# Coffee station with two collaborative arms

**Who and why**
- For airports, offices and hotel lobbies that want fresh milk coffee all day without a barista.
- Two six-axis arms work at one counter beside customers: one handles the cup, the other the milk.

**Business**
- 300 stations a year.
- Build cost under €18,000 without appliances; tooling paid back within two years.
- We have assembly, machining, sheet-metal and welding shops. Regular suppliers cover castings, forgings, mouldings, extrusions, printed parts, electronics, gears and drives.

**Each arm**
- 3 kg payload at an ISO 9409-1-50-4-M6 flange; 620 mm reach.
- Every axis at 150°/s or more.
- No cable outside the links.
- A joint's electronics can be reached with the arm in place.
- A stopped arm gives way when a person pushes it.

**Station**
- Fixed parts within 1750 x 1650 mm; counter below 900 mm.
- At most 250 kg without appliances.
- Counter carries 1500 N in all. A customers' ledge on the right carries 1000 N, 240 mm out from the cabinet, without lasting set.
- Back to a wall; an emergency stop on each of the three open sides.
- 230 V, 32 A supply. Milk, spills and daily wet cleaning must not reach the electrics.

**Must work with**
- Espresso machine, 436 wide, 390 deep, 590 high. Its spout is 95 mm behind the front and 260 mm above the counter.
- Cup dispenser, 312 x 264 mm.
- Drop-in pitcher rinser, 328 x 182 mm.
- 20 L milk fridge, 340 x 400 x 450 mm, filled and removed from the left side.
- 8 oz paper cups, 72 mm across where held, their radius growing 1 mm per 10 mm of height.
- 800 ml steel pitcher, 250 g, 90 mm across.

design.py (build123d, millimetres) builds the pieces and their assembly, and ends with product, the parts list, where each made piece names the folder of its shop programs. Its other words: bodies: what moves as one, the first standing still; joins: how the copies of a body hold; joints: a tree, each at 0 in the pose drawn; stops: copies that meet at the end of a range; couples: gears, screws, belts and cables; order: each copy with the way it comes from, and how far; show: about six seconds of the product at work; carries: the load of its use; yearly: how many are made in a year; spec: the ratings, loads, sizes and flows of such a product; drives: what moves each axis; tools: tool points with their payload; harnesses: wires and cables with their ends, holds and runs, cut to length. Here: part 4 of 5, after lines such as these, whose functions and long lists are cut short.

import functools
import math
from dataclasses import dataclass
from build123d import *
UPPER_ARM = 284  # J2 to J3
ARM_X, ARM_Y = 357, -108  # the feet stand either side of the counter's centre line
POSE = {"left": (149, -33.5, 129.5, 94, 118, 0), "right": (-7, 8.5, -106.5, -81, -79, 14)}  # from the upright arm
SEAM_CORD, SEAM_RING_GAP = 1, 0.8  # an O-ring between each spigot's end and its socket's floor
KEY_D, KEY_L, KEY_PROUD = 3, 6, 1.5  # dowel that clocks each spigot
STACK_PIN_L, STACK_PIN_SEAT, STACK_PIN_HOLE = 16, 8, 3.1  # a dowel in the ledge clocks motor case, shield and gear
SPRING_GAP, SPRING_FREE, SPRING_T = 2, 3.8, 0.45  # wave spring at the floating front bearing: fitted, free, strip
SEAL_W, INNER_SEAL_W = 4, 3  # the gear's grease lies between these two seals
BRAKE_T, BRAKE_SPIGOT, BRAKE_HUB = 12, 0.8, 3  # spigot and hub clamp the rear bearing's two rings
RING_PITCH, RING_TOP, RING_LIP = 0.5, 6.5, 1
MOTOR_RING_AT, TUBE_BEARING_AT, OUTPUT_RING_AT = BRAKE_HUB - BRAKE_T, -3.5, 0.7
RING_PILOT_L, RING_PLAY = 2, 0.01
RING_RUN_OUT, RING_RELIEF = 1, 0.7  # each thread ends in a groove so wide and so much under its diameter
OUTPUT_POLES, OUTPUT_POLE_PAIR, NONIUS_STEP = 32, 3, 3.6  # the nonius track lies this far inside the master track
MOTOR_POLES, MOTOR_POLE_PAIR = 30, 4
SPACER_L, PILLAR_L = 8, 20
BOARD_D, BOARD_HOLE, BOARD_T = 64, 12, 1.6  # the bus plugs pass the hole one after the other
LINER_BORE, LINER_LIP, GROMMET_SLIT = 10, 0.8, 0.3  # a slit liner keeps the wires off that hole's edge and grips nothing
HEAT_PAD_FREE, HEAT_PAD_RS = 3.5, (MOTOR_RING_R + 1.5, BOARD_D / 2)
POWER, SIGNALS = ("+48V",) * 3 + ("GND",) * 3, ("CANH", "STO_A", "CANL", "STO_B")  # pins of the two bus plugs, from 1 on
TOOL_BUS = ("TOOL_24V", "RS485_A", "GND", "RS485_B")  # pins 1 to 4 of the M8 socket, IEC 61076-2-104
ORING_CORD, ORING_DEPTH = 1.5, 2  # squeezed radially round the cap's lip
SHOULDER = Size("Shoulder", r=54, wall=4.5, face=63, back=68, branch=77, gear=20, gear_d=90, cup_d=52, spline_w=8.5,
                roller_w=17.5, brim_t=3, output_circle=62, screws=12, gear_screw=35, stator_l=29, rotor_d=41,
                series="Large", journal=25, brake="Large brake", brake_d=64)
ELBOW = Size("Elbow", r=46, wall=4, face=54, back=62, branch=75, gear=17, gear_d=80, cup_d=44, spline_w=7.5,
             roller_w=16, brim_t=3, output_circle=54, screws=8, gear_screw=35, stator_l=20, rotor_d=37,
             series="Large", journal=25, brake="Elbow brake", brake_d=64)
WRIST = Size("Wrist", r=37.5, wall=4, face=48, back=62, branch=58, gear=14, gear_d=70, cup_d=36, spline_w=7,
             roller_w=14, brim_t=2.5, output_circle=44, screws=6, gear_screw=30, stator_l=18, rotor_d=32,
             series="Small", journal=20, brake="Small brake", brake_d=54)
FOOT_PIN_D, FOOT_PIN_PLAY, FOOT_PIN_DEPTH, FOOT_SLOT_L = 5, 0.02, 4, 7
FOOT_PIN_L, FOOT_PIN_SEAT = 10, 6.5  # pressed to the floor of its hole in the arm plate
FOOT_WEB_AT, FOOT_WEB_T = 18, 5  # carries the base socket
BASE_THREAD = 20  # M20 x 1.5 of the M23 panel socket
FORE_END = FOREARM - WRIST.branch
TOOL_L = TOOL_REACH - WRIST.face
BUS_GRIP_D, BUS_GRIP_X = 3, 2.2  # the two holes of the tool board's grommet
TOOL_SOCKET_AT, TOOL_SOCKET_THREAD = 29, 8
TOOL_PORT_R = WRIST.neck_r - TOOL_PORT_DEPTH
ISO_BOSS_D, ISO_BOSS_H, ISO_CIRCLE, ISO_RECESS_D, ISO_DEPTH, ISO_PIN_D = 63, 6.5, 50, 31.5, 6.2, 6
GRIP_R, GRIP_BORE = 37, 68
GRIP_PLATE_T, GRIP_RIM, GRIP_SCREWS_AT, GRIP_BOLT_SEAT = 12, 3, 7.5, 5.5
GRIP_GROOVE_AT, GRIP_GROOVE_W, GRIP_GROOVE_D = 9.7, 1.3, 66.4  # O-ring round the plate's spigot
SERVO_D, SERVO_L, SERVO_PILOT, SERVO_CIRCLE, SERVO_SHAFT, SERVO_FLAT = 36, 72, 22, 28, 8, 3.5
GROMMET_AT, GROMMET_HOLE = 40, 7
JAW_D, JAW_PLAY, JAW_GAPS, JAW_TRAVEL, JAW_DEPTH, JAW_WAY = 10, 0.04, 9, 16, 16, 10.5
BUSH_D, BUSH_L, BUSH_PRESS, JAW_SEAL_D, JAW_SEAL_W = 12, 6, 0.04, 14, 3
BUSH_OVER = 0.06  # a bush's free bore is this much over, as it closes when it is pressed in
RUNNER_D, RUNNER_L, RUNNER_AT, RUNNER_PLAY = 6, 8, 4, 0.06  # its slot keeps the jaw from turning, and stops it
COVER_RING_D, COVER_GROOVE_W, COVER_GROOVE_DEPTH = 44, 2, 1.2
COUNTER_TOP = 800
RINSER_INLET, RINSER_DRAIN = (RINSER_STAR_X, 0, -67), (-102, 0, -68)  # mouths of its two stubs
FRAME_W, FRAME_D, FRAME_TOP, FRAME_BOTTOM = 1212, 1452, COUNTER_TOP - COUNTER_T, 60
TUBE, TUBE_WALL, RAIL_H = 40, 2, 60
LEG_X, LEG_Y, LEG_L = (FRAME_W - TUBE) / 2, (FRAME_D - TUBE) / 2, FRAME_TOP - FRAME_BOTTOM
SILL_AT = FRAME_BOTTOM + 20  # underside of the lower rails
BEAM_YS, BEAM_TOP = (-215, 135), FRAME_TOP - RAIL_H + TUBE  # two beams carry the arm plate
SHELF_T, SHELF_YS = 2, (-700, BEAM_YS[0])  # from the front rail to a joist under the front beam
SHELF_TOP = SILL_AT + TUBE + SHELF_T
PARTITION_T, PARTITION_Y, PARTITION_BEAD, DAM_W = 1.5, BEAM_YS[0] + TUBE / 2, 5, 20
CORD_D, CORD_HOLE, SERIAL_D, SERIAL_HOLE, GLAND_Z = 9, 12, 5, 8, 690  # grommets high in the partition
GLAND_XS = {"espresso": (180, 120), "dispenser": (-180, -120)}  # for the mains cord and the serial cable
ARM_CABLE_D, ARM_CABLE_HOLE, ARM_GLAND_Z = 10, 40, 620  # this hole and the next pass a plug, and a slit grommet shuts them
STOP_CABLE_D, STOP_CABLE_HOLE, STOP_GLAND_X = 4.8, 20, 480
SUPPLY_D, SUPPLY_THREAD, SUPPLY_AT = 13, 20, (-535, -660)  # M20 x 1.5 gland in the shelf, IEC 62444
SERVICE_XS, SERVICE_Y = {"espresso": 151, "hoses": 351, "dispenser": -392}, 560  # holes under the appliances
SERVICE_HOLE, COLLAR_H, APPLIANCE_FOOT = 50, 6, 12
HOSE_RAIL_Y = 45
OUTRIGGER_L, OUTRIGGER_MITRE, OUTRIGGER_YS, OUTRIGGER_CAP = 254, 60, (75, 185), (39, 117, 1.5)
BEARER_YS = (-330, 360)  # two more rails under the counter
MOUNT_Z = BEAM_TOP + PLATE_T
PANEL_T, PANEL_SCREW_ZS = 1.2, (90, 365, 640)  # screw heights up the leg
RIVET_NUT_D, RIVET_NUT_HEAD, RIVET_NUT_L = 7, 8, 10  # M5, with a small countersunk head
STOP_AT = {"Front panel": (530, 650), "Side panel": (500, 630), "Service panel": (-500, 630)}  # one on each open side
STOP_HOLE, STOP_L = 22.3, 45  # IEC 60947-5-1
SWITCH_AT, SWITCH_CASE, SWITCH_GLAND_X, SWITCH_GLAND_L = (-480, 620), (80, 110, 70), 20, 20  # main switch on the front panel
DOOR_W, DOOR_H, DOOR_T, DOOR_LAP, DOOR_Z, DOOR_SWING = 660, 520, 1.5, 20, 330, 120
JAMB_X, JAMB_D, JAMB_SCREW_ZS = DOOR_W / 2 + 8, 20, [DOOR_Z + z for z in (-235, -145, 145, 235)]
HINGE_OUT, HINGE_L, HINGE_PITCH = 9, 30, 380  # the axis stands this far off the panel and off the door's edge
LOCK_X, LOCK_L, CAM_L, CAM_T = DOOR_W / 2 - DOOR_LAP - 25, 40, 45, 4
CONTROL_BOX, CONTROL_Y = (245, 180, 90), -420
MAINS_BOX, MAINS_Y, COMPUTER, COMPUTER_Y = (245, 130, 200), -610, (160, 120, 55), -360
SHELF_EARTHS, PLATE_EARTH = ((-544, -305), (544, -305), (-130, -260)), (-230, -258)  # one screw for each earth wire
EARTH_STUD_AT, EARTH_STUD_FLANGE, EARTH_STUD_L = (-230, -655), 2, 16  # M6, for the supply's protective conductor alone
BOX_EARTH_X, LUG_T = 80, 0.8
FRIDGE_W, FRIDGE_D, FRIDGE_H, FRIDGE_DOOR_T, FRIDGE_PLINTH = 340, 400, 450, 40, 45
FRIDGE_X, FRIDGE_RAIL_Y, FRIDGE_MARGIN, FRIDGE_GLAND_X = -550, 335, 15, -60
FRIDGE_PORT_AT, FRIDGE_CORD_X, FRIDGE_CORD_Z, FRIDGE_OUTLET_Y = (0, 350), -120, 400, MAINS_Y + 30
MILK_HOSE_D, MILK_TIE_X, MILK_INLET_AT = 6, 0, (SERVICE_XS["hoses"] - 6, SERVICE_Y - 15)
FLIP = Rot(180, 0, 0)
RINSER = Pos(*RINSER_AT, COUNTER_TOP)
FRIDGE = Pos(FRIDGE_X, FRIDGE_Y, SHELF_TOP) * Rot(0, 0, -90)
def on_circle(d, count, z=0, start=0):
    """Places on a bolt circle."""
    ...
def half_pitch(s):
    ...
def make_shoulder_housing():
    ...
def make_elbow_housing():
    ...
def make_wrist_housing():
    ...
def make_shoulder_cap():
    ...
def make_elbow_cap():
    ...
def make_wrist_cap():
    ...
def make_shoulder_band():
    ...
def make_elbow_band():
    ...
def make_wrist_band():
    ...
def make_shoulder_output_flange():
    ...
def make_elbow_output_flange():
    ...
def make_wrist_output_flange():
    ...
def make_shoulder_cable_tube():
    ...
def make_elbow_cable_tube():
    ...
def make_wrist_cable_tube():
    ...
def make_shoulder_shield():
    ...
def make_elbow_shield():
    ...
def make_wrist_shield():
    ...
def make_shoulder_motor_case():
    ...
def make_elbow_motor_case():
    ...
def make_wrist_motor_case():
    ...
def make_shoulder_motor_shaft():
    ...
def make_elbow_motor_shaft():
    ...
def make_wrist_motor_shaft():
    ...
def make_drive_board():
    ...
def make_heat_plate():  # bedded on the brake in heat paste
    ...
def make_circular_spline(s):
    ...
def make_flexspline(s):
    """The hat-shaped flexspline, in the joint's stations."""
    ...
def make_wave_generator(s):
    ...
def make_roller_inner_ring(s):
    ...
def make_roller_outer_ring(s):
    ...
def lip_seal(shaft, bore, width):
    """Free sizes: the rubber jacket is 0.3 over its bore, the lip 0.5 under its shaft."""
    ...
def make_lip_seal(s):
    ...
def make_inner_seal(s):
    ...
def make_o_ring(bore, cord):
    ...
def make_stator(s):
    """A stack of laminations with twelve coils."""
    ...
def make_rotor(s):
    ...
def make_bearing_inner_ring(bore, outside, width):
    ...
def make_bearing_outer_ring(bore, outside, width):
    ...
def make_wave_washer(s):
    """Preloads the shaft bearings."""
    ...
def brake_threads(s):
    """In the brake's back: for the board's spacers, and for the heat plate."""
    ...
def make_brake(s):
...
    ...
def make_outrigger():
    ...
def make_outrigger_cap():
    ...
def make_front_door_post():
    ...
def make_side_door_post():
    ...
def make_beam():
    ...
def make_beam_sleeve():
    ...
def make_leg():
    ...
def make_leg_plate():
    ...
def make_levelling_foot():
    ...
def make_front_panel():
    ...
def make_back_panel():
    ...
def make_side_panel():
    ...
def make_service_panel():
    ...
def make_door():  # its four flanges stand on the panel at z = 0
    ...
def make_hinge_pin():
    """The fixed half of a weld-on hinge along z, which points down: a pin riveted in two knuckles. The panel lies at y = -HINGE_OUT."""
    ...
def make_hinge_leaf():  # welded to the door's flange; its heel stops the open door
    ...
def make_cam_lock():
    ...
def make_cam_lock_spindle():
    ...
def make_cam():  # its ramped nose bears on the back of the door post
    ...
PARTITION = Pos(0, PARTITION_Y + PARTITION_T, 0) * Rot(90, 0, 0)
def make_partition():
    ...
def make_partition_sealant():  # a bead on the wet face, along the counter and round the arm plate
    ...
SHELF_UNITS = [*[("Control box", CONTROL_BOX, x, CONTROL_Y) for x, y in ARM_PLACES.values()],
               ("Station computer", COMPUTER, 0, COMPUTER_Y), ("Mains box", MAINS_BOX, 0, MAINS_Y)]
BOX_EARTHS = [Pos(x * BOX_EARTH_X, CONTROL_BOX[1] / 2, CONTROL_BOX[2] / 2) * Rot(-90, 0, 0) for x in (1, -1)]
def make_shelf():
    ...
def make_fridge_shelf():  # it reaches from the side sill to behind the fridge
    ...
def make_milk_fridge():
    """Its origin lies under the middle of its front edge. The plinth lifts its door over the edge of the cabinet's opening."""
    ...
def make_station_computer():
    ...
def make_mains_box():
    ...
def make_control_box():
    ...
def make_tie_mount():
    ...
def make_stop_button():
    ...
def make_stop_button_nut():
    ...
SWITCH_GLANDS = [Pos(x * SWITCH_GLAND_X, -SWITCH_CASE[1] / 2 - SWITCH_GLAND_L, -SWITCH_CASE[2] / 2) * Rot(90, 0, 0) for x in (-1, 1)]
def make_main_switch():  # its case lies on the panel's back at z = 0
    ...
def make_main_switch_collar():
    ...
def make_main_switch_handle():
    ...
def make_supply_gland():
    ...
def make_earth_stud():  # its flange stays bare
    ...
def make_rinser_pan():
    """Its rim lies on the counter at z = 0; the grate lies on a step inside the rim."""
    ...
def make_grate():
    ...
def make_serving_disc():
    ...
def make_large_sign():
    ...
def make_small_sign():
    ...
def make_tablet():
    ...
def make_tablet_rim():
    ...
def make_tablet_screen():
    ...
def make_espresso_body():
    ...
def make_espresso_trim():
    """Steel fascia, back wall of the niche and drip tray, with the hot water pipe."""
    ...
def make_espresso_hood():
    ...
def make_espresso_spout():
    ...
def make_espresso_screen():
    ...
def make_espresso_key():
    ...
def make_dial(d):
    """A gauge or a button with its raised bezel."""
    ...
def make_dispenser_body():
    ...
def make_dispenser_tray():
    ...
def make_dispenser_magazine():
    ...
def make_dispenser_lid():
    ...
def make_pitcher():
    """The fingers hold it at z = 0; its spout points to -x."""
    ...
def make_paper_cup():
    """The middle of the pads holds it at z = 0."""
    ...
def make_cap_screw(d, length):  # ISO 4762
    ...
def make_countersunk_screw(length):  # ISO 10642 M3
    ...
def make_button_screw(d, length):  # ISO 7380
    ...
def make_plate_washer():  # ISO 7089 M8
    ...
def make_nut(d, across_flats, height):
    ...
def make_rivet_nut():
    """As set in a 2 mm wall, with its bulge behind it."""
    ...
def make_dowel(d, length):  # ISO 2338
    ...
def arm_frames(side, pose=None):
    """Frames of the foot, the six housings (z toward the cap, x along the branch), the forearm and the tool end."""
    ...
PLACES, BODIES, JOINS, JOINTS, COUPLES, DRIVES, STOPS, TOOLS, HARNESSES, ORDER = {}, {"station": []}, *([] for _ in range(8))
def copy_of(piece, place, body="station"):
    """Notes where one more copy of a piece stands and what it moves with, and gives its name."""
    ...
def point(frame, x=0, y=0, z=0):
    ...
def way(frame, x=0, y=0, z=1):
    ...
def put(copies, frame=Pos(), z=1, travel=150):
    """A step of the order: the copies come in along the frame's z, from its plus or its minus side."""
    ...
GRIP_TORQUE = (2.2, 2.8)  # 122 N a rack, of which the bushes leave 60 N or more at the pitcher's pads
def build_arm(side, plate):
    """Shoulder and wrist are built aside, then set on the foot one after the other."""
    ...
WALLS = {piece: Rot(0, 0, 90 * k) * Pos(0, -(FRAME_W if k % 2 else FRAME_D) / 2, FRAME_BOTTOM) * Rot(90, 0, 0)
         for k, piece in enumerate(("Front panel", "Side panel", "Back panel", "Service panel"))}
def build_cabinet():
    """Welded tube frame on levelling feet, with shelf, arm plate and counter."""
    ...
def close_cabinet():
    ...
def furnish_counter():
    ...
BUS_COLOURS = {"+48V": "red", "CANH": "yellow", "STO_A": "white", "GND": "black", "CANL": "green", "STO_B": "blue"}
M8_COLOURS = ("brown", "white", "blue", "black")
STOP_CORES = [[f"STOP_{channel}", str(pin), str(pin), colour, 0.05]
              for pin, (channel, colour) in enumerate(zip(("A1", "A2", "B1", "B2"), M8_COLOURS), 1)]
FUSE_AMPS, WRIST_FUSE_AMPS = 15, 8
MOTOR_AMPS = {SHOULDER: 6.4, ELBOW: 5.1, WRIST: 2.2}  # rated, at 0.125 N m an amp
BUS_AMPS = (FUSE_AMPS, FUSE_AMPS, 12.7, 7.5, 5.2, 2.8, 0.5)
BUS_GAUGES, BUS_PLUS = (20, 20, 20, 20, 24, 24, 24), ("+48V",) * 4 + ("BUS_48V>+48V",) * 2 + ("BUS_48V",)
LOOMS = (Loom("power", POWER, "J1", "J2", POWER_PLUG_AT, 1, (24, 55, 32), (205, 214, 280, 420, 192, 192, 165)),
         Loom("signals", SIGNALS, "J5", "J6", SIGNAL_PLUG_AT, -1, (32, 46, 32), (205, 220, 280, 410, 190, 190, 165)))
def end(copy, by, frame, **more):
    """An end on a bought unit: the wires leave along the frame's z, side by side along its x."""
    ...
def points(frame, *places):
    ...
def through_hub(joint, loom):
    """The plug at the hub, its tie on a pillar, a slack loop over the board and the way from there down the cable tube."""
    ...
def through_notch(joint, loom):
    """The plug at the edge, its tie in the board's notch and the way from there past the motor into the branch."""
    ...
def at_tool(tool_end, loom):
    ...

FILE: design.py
def wire_bus(side, loom, inlet, joints, tool_end, afters):
    """Both harnesses are made and tested with their plugs on: the larger plug is 10.7 across corners, the least way 12.
    The supply's fine-stranded PTFE wires lie loose, so that each twists on its own. The signals are laid up as a star quad,
    CANH opposite CANL. Nothing grips them on a drive's axis: a wrist's full turn is spread over 165 mm or more, of which 115
    lie on the axis (3130 degrees a metre, where AWG24 bears 3440); at J1 and J2 over 160 and 145 (2480, AWG20 2550)."""
    foot, centres, forearm, tool = arm_frames(side)
    base = {"end": end(inlet, "lead", foot * Pos(0, 3 * loom.side, FOOT_WEB_AT + 9), pitch=1.5), "way": []}
    hubs, notches = [through_hub(joint, loom) for joint in joints], [through_notch(joint, loom) for joint in joints]
    if loom.nets is SIGNALS:  # from J4's and J5's tube to the next tie the quad keeps to one side of the supply
        for k in (4, 5):
            hubs[k - 1]["way"][-3:] = points(centres[k], (WRIST.branch + 40, -3, 0), (WRIST.branch - 10, -3, 1))
            notches[k]["way"] = points(centres[k], (33, 1, 16), (40, -4, 6))
    stretches = [(base, [], hubs[0]), (notches[0], [], hubs[1]), (notches[1], [point(centres[1], UPPER_ARM / 2, 2 * loom.side)], notches[2]),
                 (hubs[2], points(forearm * Pos(0, 2 * loom.side), (8, 0, 30), (50, 0, 4), (FORE_END, 0, 0)), notches[3]),
                 (hubs[3], [], notches[4]), (hubs[4], [], notches[5]), (hubs[5], [], at_tool(tool_end, loom))]
    for k, ((near, between, far), length, amps, gauge) in enumerate(zip(stretches, loom.lengths, BUS_AMPS, BUS_GAUGES)):
        held = [(name, stop) for name, stop in (("near", near), ("far", far)) if "hold" in stop]
        tails = [[name, *stop["tail"], f"{name} hold"] for name, stop in held]
        runs = [*tails[:-1], ["near hold" if "hold" in near else "near", length, *near["way"], *between, *far["way"][::-1], "far hold"], tails[-1]]
        load = round(amps / 3, 1)
        if loom.nets is SIGNALS:
            gauge, load, runs = 26, 0.05, [{"via": run, "cover": "twisted"} for run in runs]
        elif near is notches[1]:  # the upper arm's stretch crosses no joint
            runs[1] = {"via": runs[1], "cover": "ties"}
        HARNESSES.append({
            "name": f"{side} {loom.name} {k + 1}", "after": afters[k], "ends": {"near": near["end"], "far": far["end"]},
            "holds": {f"{name} hold": stop["hold"] for name, stop in held}, "runs": runs,
            "wires": [[net.replace("+48V", BUS_PLUS[k]), f"near.{pin}", f"far.{pin}", f"AWG{gauge} PTFE flex {BUS_COLOURS[net]}", load]
                      for pin, net in enumerate(loom.nets, 1)]})


def wire_arm(side, inlet, joints, tool_end, gripper, afters):
    for loom in LOOMS:
        wire_bus(side, loom, inlet, joints, tool_end, afters)
    tool = tool_end["frame"]
    port = tool * Pos(0, TOOL_PORT_R, TOOL_SOCKET_AT) * Rot(-90, 0, 0)
    inlet_at = TOOL_L + GRIP_RIM + GROMMET_AT
    HARNESSES.extend([
        {"name": f"{side} tool socket", "after": tool_end["socket"],
         "ends": {"socket": end(tool_end["socket"], "lead", port * Pos(0, 0, -9) * FLIP, pitch=1.3),
                  "plug": {"board": tool_end["board"], "ref": "J2", "fitted_in_place": True}},
         "runs": [["socket", 24, point(tool, -1, 15, TOOL_SOCKET_AT + 5), "plug"]],
         "wires": [[net, f"socket.{pin}", f"plug.{pin}", f"AWG26 silicone {colour}", 0.7 if pin % 2 else 0.05]
                   for pin, (net, colour) in enumerate(zip(TOOL_BUS, M8_COLOURS), 1)]},
        {"name": f"{side} gripper", "after": gripper["fitted"],
         "ends": {"plug": end(tool_end["socket"], "M8 4", port * Pos(0, 0, 6), exit=way(tool), fitted_in_place=True),
                  "servo": end(gripper["motor"], "lead", tool * Pos(0, SERVO_D / 2, inlet_at) * Rot(-90, 0, 0))},
         "holds": {"grommet": {"by": gripper["grommet"], "at": point(tool, 0, GRIP_R - 1.5, inlet_at), "along": way(port)}},
         "runs": [["servo", 17.5, "grommet", 90, point(tool, 0, 62, inlet_at - 12), "plug"]],
         "cables": [{"kind": "4x0.14 white cable", "d": 4, "from": "plug", "to": "servo",
                     "cores": [[net, str(pin), str(pin), colour, 0.7 if pin % 2 else 0.05]
                               for pin, (net, colour) in enumerate(zip(TOOL_BUS, M8_COLOURS), 1)]}]}])


def tie_mount(tube, seat, d):
    """Sticks a mount on the frame, and gives the hold for a cable along the seat's y."""
    mount = copy_of("Tie mount", seat)
    JOINS.append([mount, tube, "glue"])
    ORDER.append(put(mount, seat, travel=20))
    return {"tie": mount, "at": point(seat, z=5.1 + d / 2), "along": way(seat, 0, 1, 0)}


def earth_wire(name, length, *seats):
    """Each seat is a bare face with a thread; the wire leaves its ring along the seat's x."""
    ends = {}
    for key, seat in zip(("near", "far"), seats):
        screw = copy_of("Earth screw", seat * Pos(0, 0, LUG_T))
        ORDER.append({"put": [screw], "path": [way(seat, z=60), [0, 0, 450 - point(seat, z=60)[2]], [0, -FRAME_D / 2, 0]]})
        ends[key] = {"on": screw, "by": "ring M5", "at": point(seat), "out": way(seat, 1, 0, 0), "row": way(seat)}
    HARNESSES.append({"name": f"{name} earth", "after": screw, "ends": ends, "runs": [["near", length, "far"]],
                      "wires": [["PE", "near.1", "far.1", "2.5 mm2 green-yellow"]]})


def earth_cabinet():
    left, right, middle = (Pos(x, y, SHELF_TOP) for x, y in SHELF_EARTHS)
    back = Rot(0, 0, 180)
    earth_wire("left box", 105, Pos(-ARM_X, CONTROL_Y, SHELF_TOP) * BOX_EARTHS[1] * back, left)
    earth_wire("right box", 105, Pos(ARM_X, CONTROL_Y, SHELF_TOP) * BOX_EARTHS[0], right * back)
    earth_wire("arm plate", 700, middle * back, Pos(*PLATE_EARTH, BEAM_TOP) * FLIP)
    stud = Pos(*EARTH_STUD_AT, SHELF_TOP + EARTH_STUD_FLANGE)
    ORDER.append(put(copy_of("Earth nut", stud * Pos(0, 0, LUG_T)), travel=30))
    HARNESSES.append({"name": "main earth", "after": "Earth nut-1", "runs": [["bar", 115, "stud"]],
                      "ends": {"bar": end("Mains box-1", "lead", socket_on(3, -90, MAINS_Y - EARTH_STUD_AT[1], 35)),
                               "stud": {"on": "Earth stud-1", "by": "ring M6", "at": point(stud), "out": [1, 0, 0], "row": [0, 0, 1]}},
                      "wires": [["PE", "bar.1", "stud.1", "6 mm2 green-yellow"]]})


def partition_grommet(piece, x, z):
    """Puts a grommet in from the dry room, and gives its hold."""
    gland = PARTITION * Pos(x, z, PARTITION_T)
    grommet = copy_of(piece, gland)
    ORDER.append(put(grommet, gland, travel=20))
    return {"by": grommet, "at": point(gland, z=-PARTITION_T / 2), "along": way(gland)}


def wet_room_ties(x, d):
    """Two holds under the counter's rails, for a cable on its way back from the partition."""
    return {"rail": tie_mount("Lobe rail-1", Pos(x, OUTRIGGER_YS[1], FRAME_TOP - RAIL_H) * FLIP, d),
            "bearer": tie_mount("Cross rail-6", Pos(x, BEARER_YS[1], FRAME_TOP - TUBE) * FLIP, d)}


def cable(name, kind, d, near, via, far, holds=None, after="@front", **more):
    """One cable or hose in the cabinet."""
    HARNESSES.append({"name": name, "after": after, "ends": {"near": near, "far": far}, "holds": holds or {},
                      "runs": [["near", *via, "far"]], "cables": [{"kind": kind, "d": d, "from": "near", "to": "far", **more}]})


def to_site(hold):
    """The open end on the floor under a hold."""
    return {"by": "open", "at": [*hold["at"][:2], 20], "out": [0, 0, 1]}


def plumb_cabinet():
    """The hoses fall through the wet room to the site's tap and gully, each strapped to a lower rail."""
    under = Pos(SERVICE_XS["hoses"], SERVICE_Y, COUNTER_TOP + APPLIANCE_FOOT)
    rinser, espresso = ("Rinser pan-1", "Cross rail-8", HOSE_RAIL_Y), ("Espresso machine-1", "Cross rail-2", LEG_Y)
    for name, (unit, rail, y), stub, kind, d, length in (
            ("rinser water", rinser, RINSER * Pos(RINSER_INLET), "PU hose", 10, 640),
            ("rinser drain", rinser, RINSER * Pos(RINSER_DRAIN), "PVC hose", 30, 640),
            ("espresso water", espresso, under * Pos(-14, 0), "PU hose", 10, 750),
            ("espresso drain", espresso, under * Pos(8, 0), "PVC hose", 20, 750)):
        hold = tie_mount(rail, Pos(stub.position.X, y - TUBE / 2, SILL_AT + TUBE / 2) * Rot(90, 0, 0), d)
        cable(name, kind, d, end(unit, "fitting", stub * FLIP), [length, "rail", 80], to_site(hold), {"rail": hold})


def socket_on(unit, heading, across=0, height=45):
    """A place on a side of one of the shelf's units: heading 0 is its front, 90 its right side."""
    piece, size, x, y = SHELF_UNITS[unit]
    return Pos(x, y, SHELF_TOP + height) * Rot(0, 0, heading) * Pos(across, -size[heading % 180 == 0] / 2) * Rot(90, 0, 0)


def wire_control_boxes():
    cores = [[net, str(pin), str(pin), *((f"{colour} 2.5 mm2", FUSE_AMPS) if net in ("+48V", "GND") else (f"{colour} 0.25 mm2", 0.05))]
             for pin, (net, colour) in enumerate(BUS_COLOURS.items(), 1)]
    for k, (side, sign) in enumerate(zip(ARM_PLACES, (-1, 1))):
        box, front = f"Control box-{k + 1}", socket_on(k, 0)
        hold = partition_grommet("Arm cable grommet", sign * ARM_X, ARM_GLAND_Z)
        cable(f"{side} arm cable", "2x2.5 + 2x2x0.25 screened cable, twisted pairs", ARM_CABLE_D, end(box, "M23 6", front * Pos(0, 0, 20)),
              [800, *points(front, (0, 80, 155), (0, 300, 0)), "grommet", 140],
              end(f"Base socket-{k + 1}", "M23 6", Pos(*ARM_PLACES[side], MOUNT_Z + FOOT_WEB_AT - 24) * FLIP),
              {"grommet": hold | {"after": hold["by"]}}, "Earth nut-1", cores=cores)
        cable(f"{side} mains cord", "3x1.0 mains cord", 7, end("Mains box-1", "lead", socket_on(3, 180, -sign * 90, 150)),
              [530, [sign * 200, CONTROL_Y + 130, 230], [sign * 310, CONTROL_Y + 190, 175]], end(box, "C13", socket_on(k, 180)), amps=4)
        cable(f"{side} stop link", "4x0.25 cable", STOP_CABLE_D,
              end("Mains box-1", "M12 4", socket_on(3, 180, -sign * 100, 75), keyed="B-coded"), [165],
              end(box, "M12 4", socket_on(k, -sign * 90, -sign * 20, 70), keyed="B-coded"), cores=STOP_CORES)
        cable(f"{side} Ethernet", "Cat6 screened cable", 5.5,
              end("Station computer-1", "RJ45", socket_on(2, 0, sign * 55, 25), keyed=f"{side} colour"), [190],
              end(box, "RJ45", socket_on(k, -sign * 90, sign * 75, 25)))


def wire_stop_buttons():
    def button(k, piece, **more):
        return end(f"Stop button-{k}", "M12 4", WALLS[piece] * Pos(*STOP_AT[piece], PANEL_T - STOP_L) * FLIP, **more)

    holds = {"leg": tie_mount("Leg-4", Pos(LEG_X - 10, TUBE / 2 - LEG_Y, 400) * Rot(-90, 0, 0), STOP_CABLE_D),
             "shelf": tie_mount("Shelf-1", Pos(400, -670, SHELF_TOP) * Rot(0, 0, 90), STOP_CABLE_D)}
    cable("front stop button", "4x0.25 cable", STOP_CABLE_D, button(1, "Front panel"), [380, [545, -590, 650], "leg", 364, "shelf", 262],
          end("Mains box-1", "M12 4", socket_on(3, 90, -45, 45), keyed="A-coded"), holds, cores=STOP_CORES)
    for k, piece, name, sign in ((2, "Side panel", "lobe side", 1), (3, "Service panel", "side", -1)):
        x = sign * STOP_GLAND_X
        holds = wet_room_ties(x, STOP_CABLE_D)
        holds["dry"] = tie_mount("Cross rail-5", Pos(x - sign * 50, BEARER_YS[0], FRAME_TOP - TUBE) * FLIP, STOP_CABLE_D)
        hold = partition_grommet("Stop cable grommet", x, GLAND_Z)
        cable(f"{name} stop button", "4x0.25 cable", STOP_CABLE_D, button(k, piece, after=f"@{name}"),
              [230, "bearer", 182, "rail", 390, "grommet", 165, "dry", 720],
              end("Mains box-1", "M12 4", Pos(sign * 35, MAINS_Y - 35, SHELF_TOP + MAINS_BOX[2]), keyed=f"{name} colour"),
              holds | {"grommet": hold | {"after": hold["by"]}}, holds["dry"]["tie"], cores=STOP_CORES)


def wire_supply():
    """From the site through the shelf to the main switch, and on to the mains box."""
    seat = Pos(*SUPPLY_AT, SHELF_TOP)
    gland = copy_of("Supply gland", seat)
    ORDER.extend([put(gland, travel=30), put(copy_of("Supply gland nut", seat * Pos(0, 0, -SHELF_T) * FLIP), z=-1, travel=30)])
    line, load = (end("Main switch-1", "screw", WALLS["Front panel"] * Pos(*SWITCH_AT) * place) for place in SWITCH_GLANDS)
    holds = {"leg": tie_mount("Leg-3", Pos(10 - LEG_X, TUBE / 2 - LEG_Y, 380) * Rot(-90, 0, 0), SUPPLY_D),
             "gland": {"by": gland, "at": point(seat, z=12), "along": way(seat)}}
    cable("supply", "3x6 mains cord", SUPPLY_D, line, [242, "leg", 252, "gland", 114], to_site(holds["gland"]), holds, amps=23)
    post = tie_mount("Front door post-2", Pos(-JAMB_X, JAMB_D - FRAME_D / 2, 420) * Rot(-90, 0, 0), SUPPLY_D)
    cable("feed", "3x6 mains cord", SUPPLY_D, load, [240, "post", 295], end("Mains box-1", "lead", socket_on(3, -90, 30, 150)),
          {"post": post}, amps=23)


def wire_appliances():
    cable("computer mains cord", "3x1.0 mains cord", 7, end("Mains box-1", "lead", socket_on(3, 180, 0, 60)), [95],
          end("Station computer-1", "C13", socket_on(2, 0, 0, 25)), amps=0.3)
    for name, unit, sign, amps, (dry, wet, rise) in (("espresso", "Espresso machine-1", 1, 12, (640, 390, 245)),
                                                     ("dispenser", "Cup dispenser-1", -1, 0.5, (640, 490, 245))):
        outlet = end("Mains box-1", "M12 power 3", Pos(sign * 80, MAINS_Y, SHELF_TOP + MAINS_BOX[2]), keyed=f"{name} colour",
                     fitted_in_place=True)  # S-coded, IEC 61076-2-111
        port = end("Station computer-1", "D-sub 9", socket_on(2, 180, -sign * 45, 25), keyed=f"{name} colour", fitted_in_place=True)
        kinds = (("mains cord", "3x1.5 mains cord", CORD_D, "Cord grommet", outlet, 10, {"amps": amps}),
                 ("serial cable", "3x0.25 screened cable", SERIAL_D, "Serial grommet", port, -10, {}))
        for (what, kind, d, piece, source, aside, load), x in zip(kinds, GLAND_XS[name]):
            inlet = SERVICE_XS[name] + sign * aside
            holds = {"grommet": partition_grommet(piece, x, GLAND_Z), **wet_room_ties(inlet + sign * aside, d)}
            cable(f"{name} {what}", kind, d, source, [dry, "grommet", wet, "rail", 182, "bearer", rise],
                  end(unit, "lead", Pos(inlet, SERVICE_Y, COUNTER_TOP + APPLIANCE_FOOT) * FLIP), holds, **load)


def fit_fridge():
    """The espresso machine draws its milk from the fridge, through the collar of its other hoses."""
    fridge = copy_of("Milk fridge", FRIDGE)
    JOINS.append([fridge, "Fridge shelf-1", "rests"])
    ORDER.append(put(fridge, Rot(0, 90, 0), -1, FRIDGE_D + 100))
    holds = {"bearer": tie_mount("Cross rail-6", Pos(MILK_TIE_X, BEARER_YS[1], FRAME_TOP - TUBE) * FLIP * Rot(0, 0, 45), MILK_HOSE_D)}
    cable("milk", "silicone hose", MILK_HOSE_D, end(fridge, "fitting", FRIDGE * Pos(*FRIDGE_PORT_AT, FRIDGE_H)), [370, "bearer", 470],
          end("Espresso machine-1", "fitting", Pos(*MILK_INLET_AT, COUNTER_TOP + APPLIANCE_FOOT) * FLIP), holds)
    holds = {"grommet": partition_grommet("Cord grommet", FRIDGE_GLAND_X, GLAND_Z),
             "rail": tie_mount("Lobe rail-1", Pos(FRIDGE_GLAND_X, OUTRIGGER_YS[1], FRAME_TOP - RAIL_H) * FLIP, CORD_D)}
    outlet = end("Mains box-1", "M12 power 3", Pos(0, FRIDGE_OUTLET_Y, SHELF_TOP + MAINS_BOX[2]), keyed="fridge colour", fitted_in_place=True)
    cable("fridge mains cord", "3x1.5 mains cord", CORD_D, outlet, [600, "grommet", 395, "rail", 320],
          end(fridge, "lead", FRIDGE * Pos(FRIDGE_CORD_X, FRIDGE_D, FRIDGE_CORD_Z) * Rot(-90, 0, 0)), holds, amps=0.5)


ARM_PLATE = build_cabinet()
for arm in POSE:
    build_arm(arm, ARM_PLATE)
furnish_counter()
earth_cabinet()
plumb_cabinet()
wire_control_boxes()
wire_stop_buttons()
wire_supply()
wire_appliances()
fit_fridge()
close_cabinet()


def copies(piece, shape):
    return [place * shape for place in PLACES[piece]]


if __name__ == "__main__":
    assembly = Compound(children=[
        *copies("Counter", make_counter()),  # Counter
        *copies("Arm plate", make_arm_plate()),  # Arm plate
        *copies("Leg", make_leg()),  # Leg
        *copies("Leg plate", make_leg_plate()),  # Leg plate
        *copies("Side rail", make_side_rail()),  # Side rail
        *copies("Side sill", make_side_sill()),  # Side sill
        *copies("Cross rail", make_cross_rail()),  # Cross rail
        *copies("Beam", make_beam()),  # Beam
        *copies("Beam sleeve", make_beam_sleeve()),  # Beam sleeve
        *copies("Shelf", make_shelf()),  # Shelf
        *copies("Fridge shelf", make_fridge_shelf()),  # Fridge shelf
        *copies("Outrigger", make_outrigger()),  # Outrigger
        *copies("Outrigger cap", make_outrigger_cap()),  # Outrigger cap
        *copies("Lobe rail", make_lobe_rail()),  # Lobe rail
        *copies("Lobe plate", make_lobe_plate()),  # Lobe plate
        *copies("Front door post", make_front_door_post()),  # Front door post
        *copies("Side door post", make_side_door_post()),  # Side door post
        *copies("Packer", make_packer()),  # Packer
        *copies("Partition", make_partition()),  # Partition
        *copies("Dam", make_dam()),  # Dam
        *copies("Partition sealant", make_partition_sealant()),  # Partition sealant
        *copies("Front panel", make_front_panel()),  # Front panel
        *copies("Back panel", make_back_panel()),  # Back panel
        *copies("Side panel", make_side_panel()),  # Side panel
        *copies("Service panel", make_service_panel()),  # Service panel
        *copies("Door", make_door()),  # Door
        *copies("Hinge pin", make_hinge_pin()),  # Hinge pin
        *copies("Hinge leaf", make_hinge_leaf()),  # Hinge leaf
        *copies("Cam lock", make_cam_lock()),  # Cam lock
        *copies("Cam lock spindle", make_cam_lock_spindle()),  # Cam lock spindle
        *copies("Cam lock nut", make_stop_button_nut()),  # Cam lock nut
        *copies("Cam", make_cam()),  # Cam
        *copies("Cam screw", make_button_screw(5, 10)),  # Cam screw
        *copies("Levelling foot", make_levelling_foot()),  # Levelling foot
        *copies("Foot nut", make_nut(10, 16, 8.4)),  # Foot nut
        *copies("Rivet nut", make_rivet_nut()),  # Rivet nut
        *copies("Stop button", make_stop_button()),  # Stop button
        *copies("Stop button nut", make_stop_button_nut()),  # Stop button nut
        *copies("Control box", make_control_box()),  # Control box
        *copies("Station computer", make_station_computer()),  # Station computer
        *copies("Mains box", make_mains_box()),  # Mains box
        *copies("Main switch", make_main_switch()),  # Main switch
        *copies("Main switch collar", make_main_switch_collar()),  # Main switch collar
        *copies("Main switch handle", make_main_switch_handle()),  # Main switch handle
        *copies("Supply gland", make_supply_gland()),  # Supply gland
        *copies("Supply gland nut", make_nut(SUPPLY_THREAD, 26, 6)),  # Supply gland nut
        *copies("Earth stud", make_earth_stud()),  # Earth stud
        *copies("Earth nut", make_nut(6, 10, 5.2)),  # Earth nut
        *copies("Counter collar", make_counter_collar()),  # Counter collar
        *copies("Cord grommet", make_grommet(CORD_D, CORD_HOLE, PARTITION_T)),  # Cord grommet
        *copies("Serial grommet", make_grommet(SERIAL_D, SERIAL_HOLE, PARTITION_T)),  # Serial grommet
        *copies("Arm cable grommet", make_grommet(ARM_CABLE_D, ARM_CABLE_HOLE, PARTITION_T, slit=True)),  # Arm cable grommet
        *copies("Stop cable grommet", make_grommet(STOP_CABLE_D, STOP_CABLE_HOLE, PARTITION_T, 1, slit=True)),  # Stop cable grommet
        *copies("Tie mount", make_tie_mount()),  # Tie mount
        *copies("Control box screw", make_button_screw(5, 12)),  # Control box screw
        *copies("Earth screw", make_button_screw(5, 12)),  # Earth screw
        *copies("Foot", make_foot()),  # Foot
        *copies("Upper arm", make_upper_arm()),  # Upper arm
        *copies("Forearm", make_forearm()),  # Forearm
        *copies("Foot sealant", make_foot_sealant()),  # Foot sealant
        *copies("Shoulder housing", make_shoulder_housing()),  # Shoulder housing
        *copies("Shoulder cap", make_shoulder_cap()),  # Shoulder cap
        *copies("Shoulder band", make_shoulder_band()),  # Shoulder band
        *copies("Shoulder output flange", make_shoulder_output_flange()),  # Shoulder output flange
        *copies("Shoulder cable tube", make_shoulder_cable_tube()),  # Shoulder cable tube
        *copies("Shoulder motor case", make_shoulder_motor_case()),  # Shoulder motor case
        *copies("Shoulder motor shaft", make_shoulder_motor_shaft()),  # Shoulder motor shaft
        *copies("Shoulder bearing shield", make_shoulder_shield()),  # Shoulder bearing shield
        *copies("Shoulder circular spline", make_circular_spline(SHOULDER)),  # Shoulder circular spline
        *copies("Shoulder flexspline", make_flexspline(SHOULDER)),  # Shoulder flexspline
        *copies("Shoulder wave generator", make_wave_generator(SHOULDER)),  # Shoulder wave generator
        *copies("Shoulder crossed roller inner ring", make_roller_inner_ring(SHOULDER)),  # Shoulder crossed roller inner ring
        *copies("Shoulder crossed roller outer ring", make_roller_outer_ring(SHOULDER)),  # Shoulder crossed roller outer ring
        *copies("Shoulder lip seal", make_lip_seal(SHOULDER)),  # Shoulder lip seal
        *copies("Shoulder stator", make_stator(SHOULDER)),  # Shoulder stator
        *copies("Shoulder rotor", make_rotor(SHOULDER)),  # Shoulder rotor
        *copies("Shoulder O-ring", make_o_ring(SHOULDER.oring_bore, ORING_CORD)),  # Shoulder O-ring
        *copies("Shoulder seam ring", make_o_ring(2 * SHOULDER.rebate_r, SEAM_CORD)),  # Shoulder seam ring
        *copies("Elbow housing", make_elbow_housing()),  # Elbow housing
        *copies("Elbow cap", make_elbow_cap()),  # Elbow cap
        *copies("Elbow band", make_elbow_band()),  # Elbow band
        *copies("Elbow output flange", make_elbow_output_flange()),  # Elbow output flange
        *copies("Elbow cable tube", make_elbow_cable_tube()),  # Elbow cable tube
        *copies("Elbow motor case", make_elbow_motor_case()),  # Elbow motor case
        *copies("Elbow motor shaft", make_elbow_motor_shaft()),  # Elbow motor shaft
        *copies("Elbow bearing shield", make_elbow_shield()),  # Elbow bearing shield
        *copies("Elbow circular spline", make_circular_spline(ELBOW)),  # Elbow circular spline
        *copies("Elbow flexspline", make_flexspline(ELBOW)),  # Elbow flexspline
        *copies("Elbow wave generator", make_wave_generator(ELBOW)),  # Elbow wave generator
        *copies("Elbow crossed roller inner ring", make_roller_inner_ring(ELBOW)),  # Elbow crossed roller inner ring
        *copies("Elbow crossed roller outer ring", make_roller_outer_ring(ELBOW)),  # Elbow crossed roller outer ring
        *copies("Elbow lip seal", make_lip_seal(ELBOW)),  # Elbow lip seal
        *copies("Elbow stator", make_stator(ELBOW)),  # Elbow stator
        *copies("Elbow rotor", make_rotor(ELBOW)),  # Elbow rotor
        *copies("Elbow O-ring", make_o_ring(ELBOW.oring_bore, ORING_CORD)),  # Elbow O-ring
        *copies("Elbow seam ring", make_o_ring(2 * ELBOW.rebate_r, SEAM_CORD)),  # Elbow seam ring
        *copies("Wrist housing", make_wrist_housing()),  # Wrist housing
        *copies("Wrist cap", make_wrist_cap()),  # Wrist cap
        *copies("Wrist band", make_wrist_band()),  # Wrist band
        *copies("Wrist output flange", make_wrist_output_flange()),  # Wrist output flange
        *copies("Wrist cable tube", make_wrist_cable_tube()),  # Wrist cable tube
        *copies("Wrist motor case", make_wrist_motor_case()),  # Wrist motor case
        *copies("Wrist motor shaft", make_wrist_motor_shaft()),  # Wrist motor shaft
        *copies("Wrist bearing shield", make_wrist_shield()),  # Wrist bearing shield
        *copies("Wrist circular spline", make_circular_spline(WRIST)),  # Wrist circular spline
        *copies("Wrist flexspline", make_flexspline(WRIST)),  # Wrist flexspline
        *copies("Wrist wave generator", make_wave_generator(WRIST)),  # Wrist wave generator
        *copies("Wrist crossed roller inner ring", make_roller_inner_ring(WRIST)),  # Wrist crossed roller inner ring
        *copies("Wrist crossed roller outer ring", make_roller_outer_ring(WRIST)),  # Wrist crossed roller outer ring
        *copies("Wrist lip seal", make_lip_seal(WRIST)),  # Wrist lip seal
        *copies("Wrist stator", make_stator(WRIST)),  # Wrist stator
        *copies("Wrist rotor", make_rotor(WRIST)),  # Wrist rotor
        *copies("Wrist O-ring", make_o_ring(WRIST.oring_bore, ORING_CORD)),  # Wrist O-ring
        *copies("Wrist seam ring", make_o_ring(2 * WRIST.rebate_r, SEAM_CORD)),  # Wrist seam ring
        *copies("Large bearing inner ring", make_bearing_inner_ring(*SHOULDER.shaft_bearing)),  # Large bearing inner ring
        *copies("Large bearing outer ring", make_bearing_outer_ring(*SHOULDER.shaft_bearing)),  # Large bearing outer ring
        *copies("Large tube bearing inner ring", make_bearing_inner_ring(*SHOULDER.tube_bearing)),  # Large tube bearing inner ring
        *copies("Large tube bearing outer ring", make_bearing_outer_ring(*SHOULDER.tube_bearing)),  # Large tube bearing outer ring
        *copies("Large inner seal", make_inner_seal(SHOULDER)),  # Large inner seal
        *copies("Large wave washer", make_wave_washer(SHOULDER)),  # Large wave washer
        *copies("Large brake", make_brake(SHOULDER)),  # Large brake
        *copies("Large brake disc", make_brake_disc(SHOULDER)),  # Large brake disc
        *copies("Elbow brake", make_brake(ELBOW)),  # Elbow brake
        *copies("Elbow brake disc", make_brake_disc(ELBOW)),  # Elbow brake disc
        *copies("Large motor encoder ring", make_motor_encoder_ring(SHOULDER)),  # Large motor encoder ring
        *copies("Large output encoder ring", make_output_encoder_ring(SHOULDER)),  # Large output encoder ring
        *copies("Small bearing inner ring", make_bearing_inner_ring(*WRIST.shaft_bearing)),  # Small bearing inner ring
        *copies("Small bearing outer ring", make_bearing_outer_ring(*WRIST.shaft_bearing)),  # Small bearing outer ring
        *copies("Small tube bearing inner ring", make_bearing_inner_ring(*WRIST.tube_bearing)),  # Small tube bearing inner ring
        *copies("Small tube bearing outer ring", make_bearing_outer_ring(*WRIST.tube_bearing)),  # Small tube bearing outer ring
        *copies("Small inner seal", make_inner_seal(WRIST)),  # Small inner seal
        *copies("Small wave washer", make_wave_washer(WRIST)),  # Small wave washer
        *copies("Small brake", make_brake(WRIST)),  # Small brake
        *copies("Small brake disc", make_brake_disc(WRIST)),  # Small brake disc
        *copies("Small motor encoder ring", make_motor_encoder_ring(WRIST)),  # Small motor encoder ring
        *copies("Small output encoder ring", make_output_encoder_ring(WRIST)),  # Small output encoder ring
        *copies("Drive board", make_drive_board()),  # Drive board
        *copies("Wrist drive board", make_drive_board()),  # Wrist drive board
        *copies("Board liner", make_grommet(LINER_BORE, BOARD_HOLE, BOARD_T, LINER_LIP, True)),  # Board liner
        *copies("Bus grommet", make_grommet(BUS_GRIP_D, BOARD_HOLE, BOARD_T, LINER_LIP, True, (BUS_GRIP_X, -BUS_GRIP_X))),  # Bus grommet
        *copies("Heat plate", make_heat_plate()),  # Heat plate
        *copies("Thermal pad", make_thermal_pad()),  # Thermal pad
        *copies("Board spacer", make_spacer(SPACER_L)),  # Board spacer
        *copies("Cap pillar", make_spacer(PILLAR_L)),  # Cap pillar
        *copies("Base socket", make_panel_socket(BASE_THREAD, 9, 26, 23, 24)),  # Base socket
        *copies("Tool socket", make_panel_socket(TOOL_SOCKET_THREAD, 9, 10, 8, 6)),  # Tool socket
        *copies("Tool band", make_wrist_band()),  # Tool band
        *copies("Tool housing", make_tool_housing()),  # Tool housing
        *copies("Tool board", make_tool_board()),  # Tool board
        *copies("Tool board spacer", make_tool_board_spacer()),  # Tool board spacer
        *copies("Light ring", make_light_ring()),  # Light ring
        *copies("Tool flange", make_tool_flange()),  # Tool flange
        *copies("Gripper plate", make_gripper_plate()),  # Gripper plate
        *copies("Gripper body", make_gripper_body()),  # Gripper body
        *copies("Gripper cover", make_gripper_cover()),  # Gripper cover
        *copies("Gripper motor", make_gripper_motor()),  # Gripper motor
        *copies("Gripper motor shaft", make_gripper_motor_shaft()),  # Gripper motor shaft
        *copies("Pinion", make_pinion()),  # Pinion
        *copies("Jaw", make_jaw()),  # Jaw
        *copies("Jaw bush", make_bush(JAW_D + BUSH_OVER, BUSH_D + BUSH_PRESS, BUSH_L)),  # Jaw bush

        *copies("Jaw seal", lip_seal(JAW_D, JAW_SEAL_D, JAW_SEAL_W)),  # Jaw seal
        *copies("Seal retainer", make_seal_retainer()),  # Seal retainer
        *copies("Jaw runner", make_bush(3.1, RUNNER_D, RUNNER_L)),  # Jaw runner
        *copies("Gripper plate ring", make_o_ring(GRIP_GROOVE_D, SEAM_CORD)),  # Gripper plate ring
        *copies("Gripper cover ring", make_o_ring(COVER_RING_D, ORING_CORD)),  # Gripper cover ring
        *copies("Finger", make_finger()),  # Finger
        *copies("Finger pad", make_finger_pad()),  # Finger pad
        *copies("Cup finger", make_cup_finger()),  # Cup finger
        *copies("Cup pad", make_cup_pad()),  # Cup pad
        *copies("Gripper grommet", make_grommet(4, GROMMET_HOLE, GRIP_R - GRIP_BORE / 2)),  # Gripper grommet
        *copies("Rinser pan", make_rinser_pan()),  # Rinser pan
        *copies("Grate", make_grate()),  # Grate
        *copies("Serving disc", make_serving_disc()),  # Serving disc
        *copies("Large sign", make_large_sign()),  # Large sign
        *copies("Small sign", make_small_sign()),  # Small sign
        *copies("Tablet", make_tablet()),  # Tablet
        *copies("Tablet screen", make_tablet_screen()),  # Tablet screen
        *copies("Tablet rim", make_tablet_rim()),  # Tablet rim
        *copies("Espresso machine", make_espresso_body()),  # Espresso machine
        *copies("Espresso trim", make_espresso_trim()),  # Espresso trim
        *copies("Espresso hood", make_espresso_hood()),  # Espresso hood
        *copies("Espresso spout", make_espresso_spout()),  # Espresso spout
        *copies("Espresso screen", make_espresso_screen()),  # Espresso screen
        *copies("Espresso gauge", make_dial(60)),  # Espresso gauge
        *copies("Espresso button", make_dial(16)),  # Espresso button
        *copies("Espresso key", make_espresso_key()),  # Espresso key
        *copies("Espresso round key", make_dial(8)),  # Espresso round key
        *copies("Cup dispenser", make_dispenser_body()),  # Cup dispenser
        *copies("Dispenser tray", make_dispenser_tray()),  # Dispenser tray
        *copies("Dispenser magazine", make_dispenser_magazine()),  # Dispenser magazine
        *copies("Dispenser lid", make_dispenser_lid()),  # Dispenser lid
        *copies("Milk fridge", make_milk_fridge()),  # Milk fridge
        *copies("Milk pitcher", make_pitcher()),  # Milk pitcher
        *copies("Paper cup", make_paper_cup()),  # Paper cup
        *copies("Gear screw M3x35", make_cap_screw(3, 35)),  # Gear screw M3x35
        *copies("Gear screw M3x30", make_cap_screw(3, 30)),  # Gear screw M3x30
        *copies("Output screw", make_cap_screw(3, 20)),  # Output screw
        *copies("Brake screw", make_cap_screw(3, 16)),  # Brake screw
        *copies("Heat plate screw", make_countersunk_screw(10)),  # Heat plate screw
        *copies("Flange screw", make_cap_screw(3, 16)),  # Flange screw
        *copies("Finger screw", make_cap_screw(5, 25)),  # Finger screw
        *copies("Retainer screw", make_button_screw(3, 6)),  # Retainer screw
        *copies("Runner screw", make_cap_screw(3, 16)),  # Runner screw
        *copies("Tool screw", make_cap_screw(6, 12)),  # Tool screw
        *copies("Foot screw", make_cap_screw(6, 35)),  # Foot screw
        *copies("Radial screw", make_countersunk_screw(10)),  # Radial screw
        *copies("Gripper screw", make_countersunk_screw(8)),  # Gripper screw
        *copies("Gripper motor screw", make_cap_screw(3, 30)),  # Gripper motor screw
        *copies("Cap screw", make_countersunk_screw(16)),  # Cap screw
        *copies("Tool board screw", make_button_screw(3, 8)),  # Tool board screw
        *copies("Panel screw", make_button_screw(5, 12)),  # Panel screw
        *copies("Plate bolt", make_cap_screw(8, 55)),  # Plate bolt
        *copies("Plate washer", make_plate_washer()),  # Plate washer
        *copies("Key dowel", make_dowel(KEY_D, KEY_L)),  # Key dowel
        *copies("Stack dowel", make_dowel(KEY_D, STACK_PIN_L)),  # Stack dowel
        *copies("Foot dowel", make_dowel(FOOT_PIN_D, FOOT_PIN_L)),  # Foot dowel
        *copies("Tool dowel", make_dowel(ISO_PIN_D, 12)),  # Tool dowel
    ])


# ================================================================ product
WHITE, SILVER = "#f2f1ed paint", "#c9ccd0 anodised aluminium"
CAST, ALLOY, STEEL, STAINLESS = "aluminium A356", "aluminium 6061-T6", "mild steel S235", "stainless steel 304"
FRAME = (STEEL, "dark grey paint")
MADE = {
    "Counter": ("acrylic", "#e2d7c3 plastic"), "Arm plate": (STEEL, "zinc steel"), "Leg": FRAME, "Leg plate": FRAME,
    "Side rail": FRAME, "Side sill": FRAME, "Cross rail": FRAME, "Beam": FRAME, "Beam sleeve": FRAME, "Shelf": FRAME,
    "Outrigger": FRAME, "Outrigger cap": FRAME, "Lobe rail": FRAME, "Front door post": FRAME, "Side door post": FRAME,
    "Fridge shelf": FRAME, "Partition": FRAME, "Packer": ("acrylic", "white plastic"), "Dam": ("acrylic", "white plastic"),
    "Lobe plate": FRAME, "Service panel": (STAINLESS, STAINLESS), "Door": (STAINLESS, STAINLESS),
    "Front panel": (STAINLESS, STAINLESS), "Back panel": (STAINLESS, STAINLESS), "Side panel": (STAINLESS, STAINLESS),
    "Grate": (STAINLESS, STAINLESS), "Serving disc": ("acrylic", "black plastic"),
    "Large sign": ("acrylic", "white plastic"), "Small sign": ("acrylic", "white plastic"),
    "Foot": (CAST, WHITE), "Upper arm": (CAST, WHITE), "Forearm": (CAST, WHITE),
    "Drive board": ("FR4", "green"), "Wrist drive board": ("FR4", "green"), "Heat plate": (ALLOY, "aluminium"),
    "Tool housing": (ALLOY, WHITE), "Tool board": ("FR4", "green"), "Light ring": ("silicone", "#a6e8c0 rubber"),
    "Tool flange": (ALLOY, SILVER), "Gripper plate": (ALLOY, SILVER), "Gripper body": (ALLOY, WHITE),
    "Gripper cover": (STAINLESS, STAINLESS), "Seal retainer": (STAINLESS, STAINLESS),
    "Pinion": ("steel C45", "nickel"), "Jaw": (STAINLESS, STAINLESS),
    "Finger": (ALLOY, SILVER), "Finger pad": ("rubber EPDM", "light grey rubber"),
    "Cup finger": (ALLOY, SILVER), "Cup pad": ("rubber EPDM", "light grey rubber"),
}
# Every screw, spacer, socket and encoder ring of the arms goes in with thread locker, which also seals the threads that run through.
# Only the cap screws go in dry and have a nylon patch instead, as thread locker cracks the caps' PC-ABS.
STANDARD = {
    "Gear screw M3x35": "ISO4762 M3x35", "Gear screw M3x30": "ISO4762 M3x30", "Output screw": "ISO4762 M3x20",  # class 12.9
    "Brake screw": "ISO4762 M3x16", "Tool screw": "ISO4762 M6x12", "Tool board screw": "ISO7380 M3x8",
    "Control box screw": "ISO7380 M5x12", "Earth screw": "ISO7380 M5x12", "Plate bolt": "ISO4762 M8x55",
    "Plate washer": "ISO7089 M8", "Foot nut": "ISO4032 M10", "Key dowel": "ISO2338 3x6", "Foot dowel": "ISO2338 5x10",
    "Tool dowel": "ISO2338 6x12", "Stack dowel": "ISO2338 3x16", "Runner screw": "ISO4762 M3x16",
    "Gripper motor screw": "ISO4762 M3x30", "Cam screw": "ISO7380 M5x10", "Earth nut": "ISO4032 M6",
    "Gripper plate ring": f"ORING {GRIP_GROOVE_D}x{SEAM_CORD}", "Gripper cover ring": f"ORING {COVER_RING_D}x{ORING_CORD}",
}
RUSTLESS = {  # A2-70, where milk and cleaning water reach
    "Flange screw": "ISO4762 M3x16", "Finger screw": "ISO4762 M5x25", "Foot screw": "ISO4762 M6x35", "Retainer screw": "ISO7380 M3x6",
    "Radial screw": "ISO10642 M3x10", "Gripper screw": "ISO10642 M3x8", "Panel screw": "ISO7380 M5x12",
    "Heat plate screw": "ISO10642 M3x10",  # the same part as the radial screw
}
PIECES = {"Cap screw": {"bought": "ISO10642 M3x16", "material": STAINLESS, "finish": WHITE},
          "Tool band": {"folder": "wrist_band", "material": "silicone", "finish": "white rubber"}}


def buy(unit, parts, **more):
    """A bought unit: each of its parts with finish and grams."""
    for piece, (finish, grams) in parts.items():
        PIECES[piece] = {"bought": unit, "finish": finish, "grams": grams, **more}


def thread(d, pitch, places, z0, z1, male=False):
    return [{"male": male, "d": d, "pitch": pitch, "from": point(p, z=z0), "to": point(p, z=z1)} for p in places]


# Grams of circular spline, flexspline, wave generator, inner and outer ring, stator and rotor; then the motor's rating.
CATALOGUE = {SHOULDER: (105, 80, 85, 185, 285, 370, 105, "250 W 0.8 Nm"),
             ELBOW: (72, 62, 55, 140, 235, 195, 45, "195 W 0.62 Nm"),
             WRIST: (48, 45, 35, 105, 175, 125, 26, "85 W 0.27 Nm")}
BRAKE_TORQUES = {SHOULDER: 0.7, ELBOW: 0.4, WRIST: 0.2}  # they hold the arm, yet slip before the gear's peak
for size, (spline_g, flex_g, wave_g, inner_g, outer_g, stator_g, rotor_g, rating) in CATALOGUE.items():
    joint, series = size.name, size.series
    MADE |= {f"{joint} housing": (CAST, WHITE), f"{joint} cap": ("PC-ABS", "#f2f1ed plastic"),
             f"{joint} band": ("silicone", "black rubber"), f"{joint} output flange": ("aluminium 7075-T6", SILVER),
             f"{joint} cable tube": (ALLOY, "aluminium"), f"{joint} motor case": (ALLOY, "aluminium"),
             f"{joint} bearing shield": (ALLOY, "aluminium"), f"{joint} motor shaft": ("steel C45", "blackened steel")}
    # Outside sizes and bolt circles are those of the SHG series; the hole counts and the flatted bore are ordered to drawing.
    buy(f"strain wave reducer, hat type, size {size.gear}, ratio 100, with crossed roller bearing",
        {f"{joint} circular spline": ("steel", spline_g), f"{joint} flexspline": ("steel", flex_g),
         f"{joint} wave generator": ("blackened steel", wave_g), f"{joint} crossed roller inner ring": ("steel", inner_g),
         f"{joint} crossed roller outer ring": ("steel", outer_g)}, material="bearing steel 100Cr6")
    PIECES[f"{joint} crossed roller inner ring"]["threads"] = thread(
        3, 0.5, on_circle(size.output_circle, size.screws, 0, half_pitch(size)), 0, 8)
    buy(f"frameless brushless motor {size.stator_d} x {size.stator_l}, 48 V {rating} {MOTOR_AMPS[size]} A",
        {f"{joint} stator": ("copper", stator_g), f"{joint} rotor": ("nickel", rotor_g)}, material="steel")
    # A thin seal that the seal maker moulds to order; DIN 3760 sizes are wider.
    buy(f"radial shaft seal {size.spline_d}x{size.seal_d}x{SEAL_W} NBR", {f"{joint} lip seal": ("black rubber", 9)},
        material="rubber NBR")
    buy(f"radial shaft seal {size.shaft_flats}x{size.inner_seal_d}x{INNER_SEAL_W} NBR", {f"{series} inner seal": ("black rubber", 1)},
        material="rubber NBR")
    buy(f"spring-applied brake {size.brake_d} x {BRAKE_T}, 48 V 6 W {BRAKE_TORQUES[size]} Nm",
        {size.brake: ("zinc steel", 190 if series == "Large" else 130),
         f"{size.brake} disc": ("blackened steel", 20 if series == "Large" else 13)}, material="steel")
    PIECES[size.brake]["threads"] = thread(3, 0.5, brake_threads(size), 0, -7)
    # Each hub's pilot bore is ground in one holding with its magnet's seat and its bearing's, to 0.005 of runout.
    buy(f"magnetic encoder ring, {MOTOR_POLES} pole pairs, on a steel hub M{size.shaft_flats}x{RING_PITCH} with ground pilot",
        {f"{series} motor encoder ring": ("dark grey", 32)}, material="steel",
        threads=thread(size.shaft_flats, RING_PITCH, [Pos()], MOTOR_RING_AT + RING_PILOT_L + RING_RUN_OUT, TUBE_BEARING_AT))
    buy(f"magnetic nonius encoder ring, {OUTPUT_POLES}/{OUTPUT_POLES - 1} pole pairs, on a steel hub M{size.tube_thread}x{RING_PITCH} "
        "with ground pilot", {f"{series} output encoder ring": ("dark grey", 12)}, material="steel",
        threads=thread(size.tube_thread, RING_PITCH, [Pos()], OUTPUT_RING_AT + RING_PILOT_L + RING_RUN_OUT, RING_TOP - RING_LIP))
    buy(f"wave spring for a bearing of {size.bearing_d}, {SPRING_FREE} free, 90 N at {SPRING_GAP}",
        {f"{series} wave washer": ("blackened steel", 1)}, material="spring steel", flexible=True)
    buy("sealed ball bearing {}x{}x{} 2RS".format(*size.tube_bearing),
        {f"{series} tube bearing inner ring": ("steel", 1.5), f"{series} tube bearing outer ring": ("steel", 3.5)},
        material="bearing steel 100Cr6")
    STANDARD |= {f"{series} bearing {side} ring": f"BEARING 680{size.journal // 5}" for side in ("inner", "outer")}  # 2RS
    STANDARD[f"{joint} O-ring"] = f"ORING {size.oring_bore:g}x{ORING_CORD}"
    STANDARD[f"{joint} seam ring"] = f"ORING {2 * size.rebate_r:g}x{SEAM_CORD}"
for piece, length in (("Board spacer", SPACER_L), ("Cap pillar", PILLAR_L)):
    buy(f"hexagon spacer M3x{length} male-female", {piece: ("brass", length / 5)}, material="brass C360",
        threads=thread(3, 0.5, [Pos()], 0, -6, True) + thread(3, 0.5, [Pos()], length, max(2, length - 10)))
buy("M23 panel socket, 6 poles, M20x1.5, with potted leads, three to each power contact", {"Base socket": ("nickel", 60)}, material="brass C360",
    threads=thread(BASE_THREAD, 1.5, [Pos()], 0, -9, True))
buy("M8 panel socket, 4 poles, with gasket and leads", {"Tool socket": ("nickel", 7)}, material="brass C360",
    threads=thread(TOOL_SOCKET_THREAD, 1, [Pos()], 0, -9, True))
buy(f"servo gear motor 36 mm, 24 V 17 W {GRIP_TORQUE[0]} Nm 42 rpm, with holding brake, encoder and RS485 driver",
    {"Gripper motor": ("blackened steel", 300), "Gripper motor shaft": ("steel", 10)}, material="steel")
PIECES["Gripper motor"]["threads"] = thread(3, 0.5, on_circle(SERVO_CIRCLE, 2), 0, -7)
buy(f"soft thermal pad {HEAT_PAD_FREE} mm, 5 W/mK, die-cut, self-adhesive on one face", {"Thermal pad": ("light grey rubber", 3)},
    material="silicone")
buy("round spacer 3.2 x 6 x 3", {"Tool board spacer": ("brass", 0.5)}, material="brass C360")
buy("cable grommet 4 x 7", {"Gripper grommet": ("white rubber", 1)}, material="rubber EPDM")
buy(f"slit cable grommet {BOARD_HOLE} with two holes of {BUS_GRIP_D}", {"Bus grommet": ("black rubber", 0.4)}, material="silicone")
buy(f"slit snap bushing {LINER_BORE} x {BOARD_HOLE}", {"Board liner": ("white plastic", 0.2)}, material="TPE")
buy(f"cable grommet {CORD_D} x {CORD_HOLE}", {"Cord grommet": ("black rubber", 1)}, material="rubber EPDM")
buy(f"cable grommet {SERIAL_D} x {SERIAL_HOLE}", {"Serial grommet": ("black rubber", 0.5)}, material="rubber EPDM")
buy(f"slit cable grommet {ARM_CABLE_D} x {ARM_CABLE_HOLE}", {"Arm cable grommet": ("black rubber", 7)}, material="rubber EPDM")
buy(f"slit cable grommet {STOP_CABLE_D} x {STOP_CABLE_HOLE}", {"Stop cable grommet": ("black rubber", 2)}, material="rubber EPDM")
buy(f"cable gland M{SUPPLY_THREAD}x1.5", {"Supply gland": ("light grey plastic", 10)}, material="PA6",
    threads=thread(SUPPLY_THREAD, 1.5, [Pos()], 0, -9, True))
buy(f"lock nut M{SUPPLY_THREAD}x1.5", {"Supply gland nut": ("light grey plastic", 2)}, material="PA6",
    threads=thread(SUPPLY_THREAD, 1.5, [Pos()], 0, 6))
buy(f"weld-on earth stud M6x{EARTH_STUD_L} with contact flange", {"Earth stud": ("zinc steel", 5.5)}, material="steel",
    threads=thread(6, 1, [Pos()], EARTH_STUD_FLANGE, EARTH_STUD_L, True))
buy(f"worktop cable collar {SERVICE_HOLE}", {"Counter collar": ("black plastic", 13)}, material="PA6")
buy(f"food-grade polymer plain bush {JAW_D}x{BUSH_D}x{BUSH_L}", {"Jaw bush": ("white plastic", 0.3)}, material="POM")
buy(f"rod seal {JAW_D}x{JAW_SEAL_D}x{JAW_SEAL_W} NBR", {"Jaw seal": ("black rubber", 0.4)}, material="rubber NBR")
buy(f"sintered bronze bush 3x{RUNNER_D}x{RUNNER_L}", {"Jaw runner": ("bronze", 1.2)}, material="phosphor bronze")
buy(f"six-axis motion controller 230 V 1500 W, 48 V output with {FUSE_AMPS} A slow fuse, CAN master, Ethernet, brake chopper, "
    "safety relay with delayed outputs",
    {"Control box": ("dark grey paint", 3400)}, material="aluminium", threads=thread(5, 0.8, BOX_EARTHS, 0, -14))
buy("fanless industrial computer 230 V, two Ethernet and two RS232 ports, Wi-Fi", {"Station computer": ("black paint", 1200)},
    material="aluminium")
buy("distribution box IP65 with glands and three outlets, earth bar, RCD 30 mA, six breakers, safety relay and two contactors 25 A",
    {"Mains box": ("light grey plastic", 2800)}, material="ABS")
buy("main switch 230 V 32 A, two poles, in an insulating case IP65 with two glands and an earth terminal",
    {"Main switch": ("light grey plastic", 330)}, material="ABS", threads=thread(22, 1, [Pos()], 0, -12))
buy("lockable red and yellow handle M22 for a main switch, with detent",
    {"Main switch collar": ("yellow plastic", 30), "Main switch handle": ("red plastic", 20)}, material="PA6")
PIECES["Main switch collar"]["threads"] = thread(22, 1, [Pos()], 0, -12, True)
buy(f"weld-on hinge {2 * HINGE_L} with three knuckles and a riveted pin, stop at {DOOR_SWING} degrees",
    {"Hinge pin": (STAINLESS, 56), "Hinge leaf": (STAINLESS, 28)}, material=STAINLESS)
buy(f"quarter-turn lock M22 with detent, {LOCK_L} long", {"Cam lock": ("chrome", 95), "Cam lock spindle": ("chrome", 40)},
    material="brass C360")
PIECES["Cam lock"]["threads"] = thread(22, 1, [Pos()], 0, -LOCK_L, True)
PIECES["Cam lock spindle"]["threads"] = thread(5, 0.8, [Pos()], 8 - LOCK_L, 0.2 - LOCK_L - CAM_T)
buy(f"cam {CAM_L} for a quarter-turn lock", {"Cam": ("zinc steel", 26)}, material="steel")
buy("food-grade polyurethane sealant", {"Foot sealant": ("white rubber", 11)}, material="polyurethane")
buy("polyurethane sealant", {"Partition sealant": ("white rubber", 35)}, material="polyurethane")
buy("blind rivet nut M5, knurled, small countersunk head", {"Rivet nut": ("zinc steel", 1.6)}, material="steel", set=True,
    threads=thread(5, 0.8, [Pos()], -4, -RIVET_NUT_L))
buy("adhesive cable tie mount 19 x 19", {"Tie mount": ("white plastic", 0.8)}, material="PA6")
buy("levelling foot M10, 50 mm", {"Levelling foot": ("zinc steel", 150)}, material="steel",
    threads=thread(10, 1.5, [Pos()], 26, 78, True))
buy("emergency stop button 22 mm, two NC contacts, M12 socket", {"Stop button": ("red plastic", 60)}, material="PA6",
    threads=thread(22, 1, [Pos()], 0, -12, True))
buy("ring nut M22x1", {"Stop button nut": ("black plastic", 3), "Cam lock nut": ("black plastic", 3)}, material="PA6",
    threads=thread(22, 1, [Pos()], 0, -6))
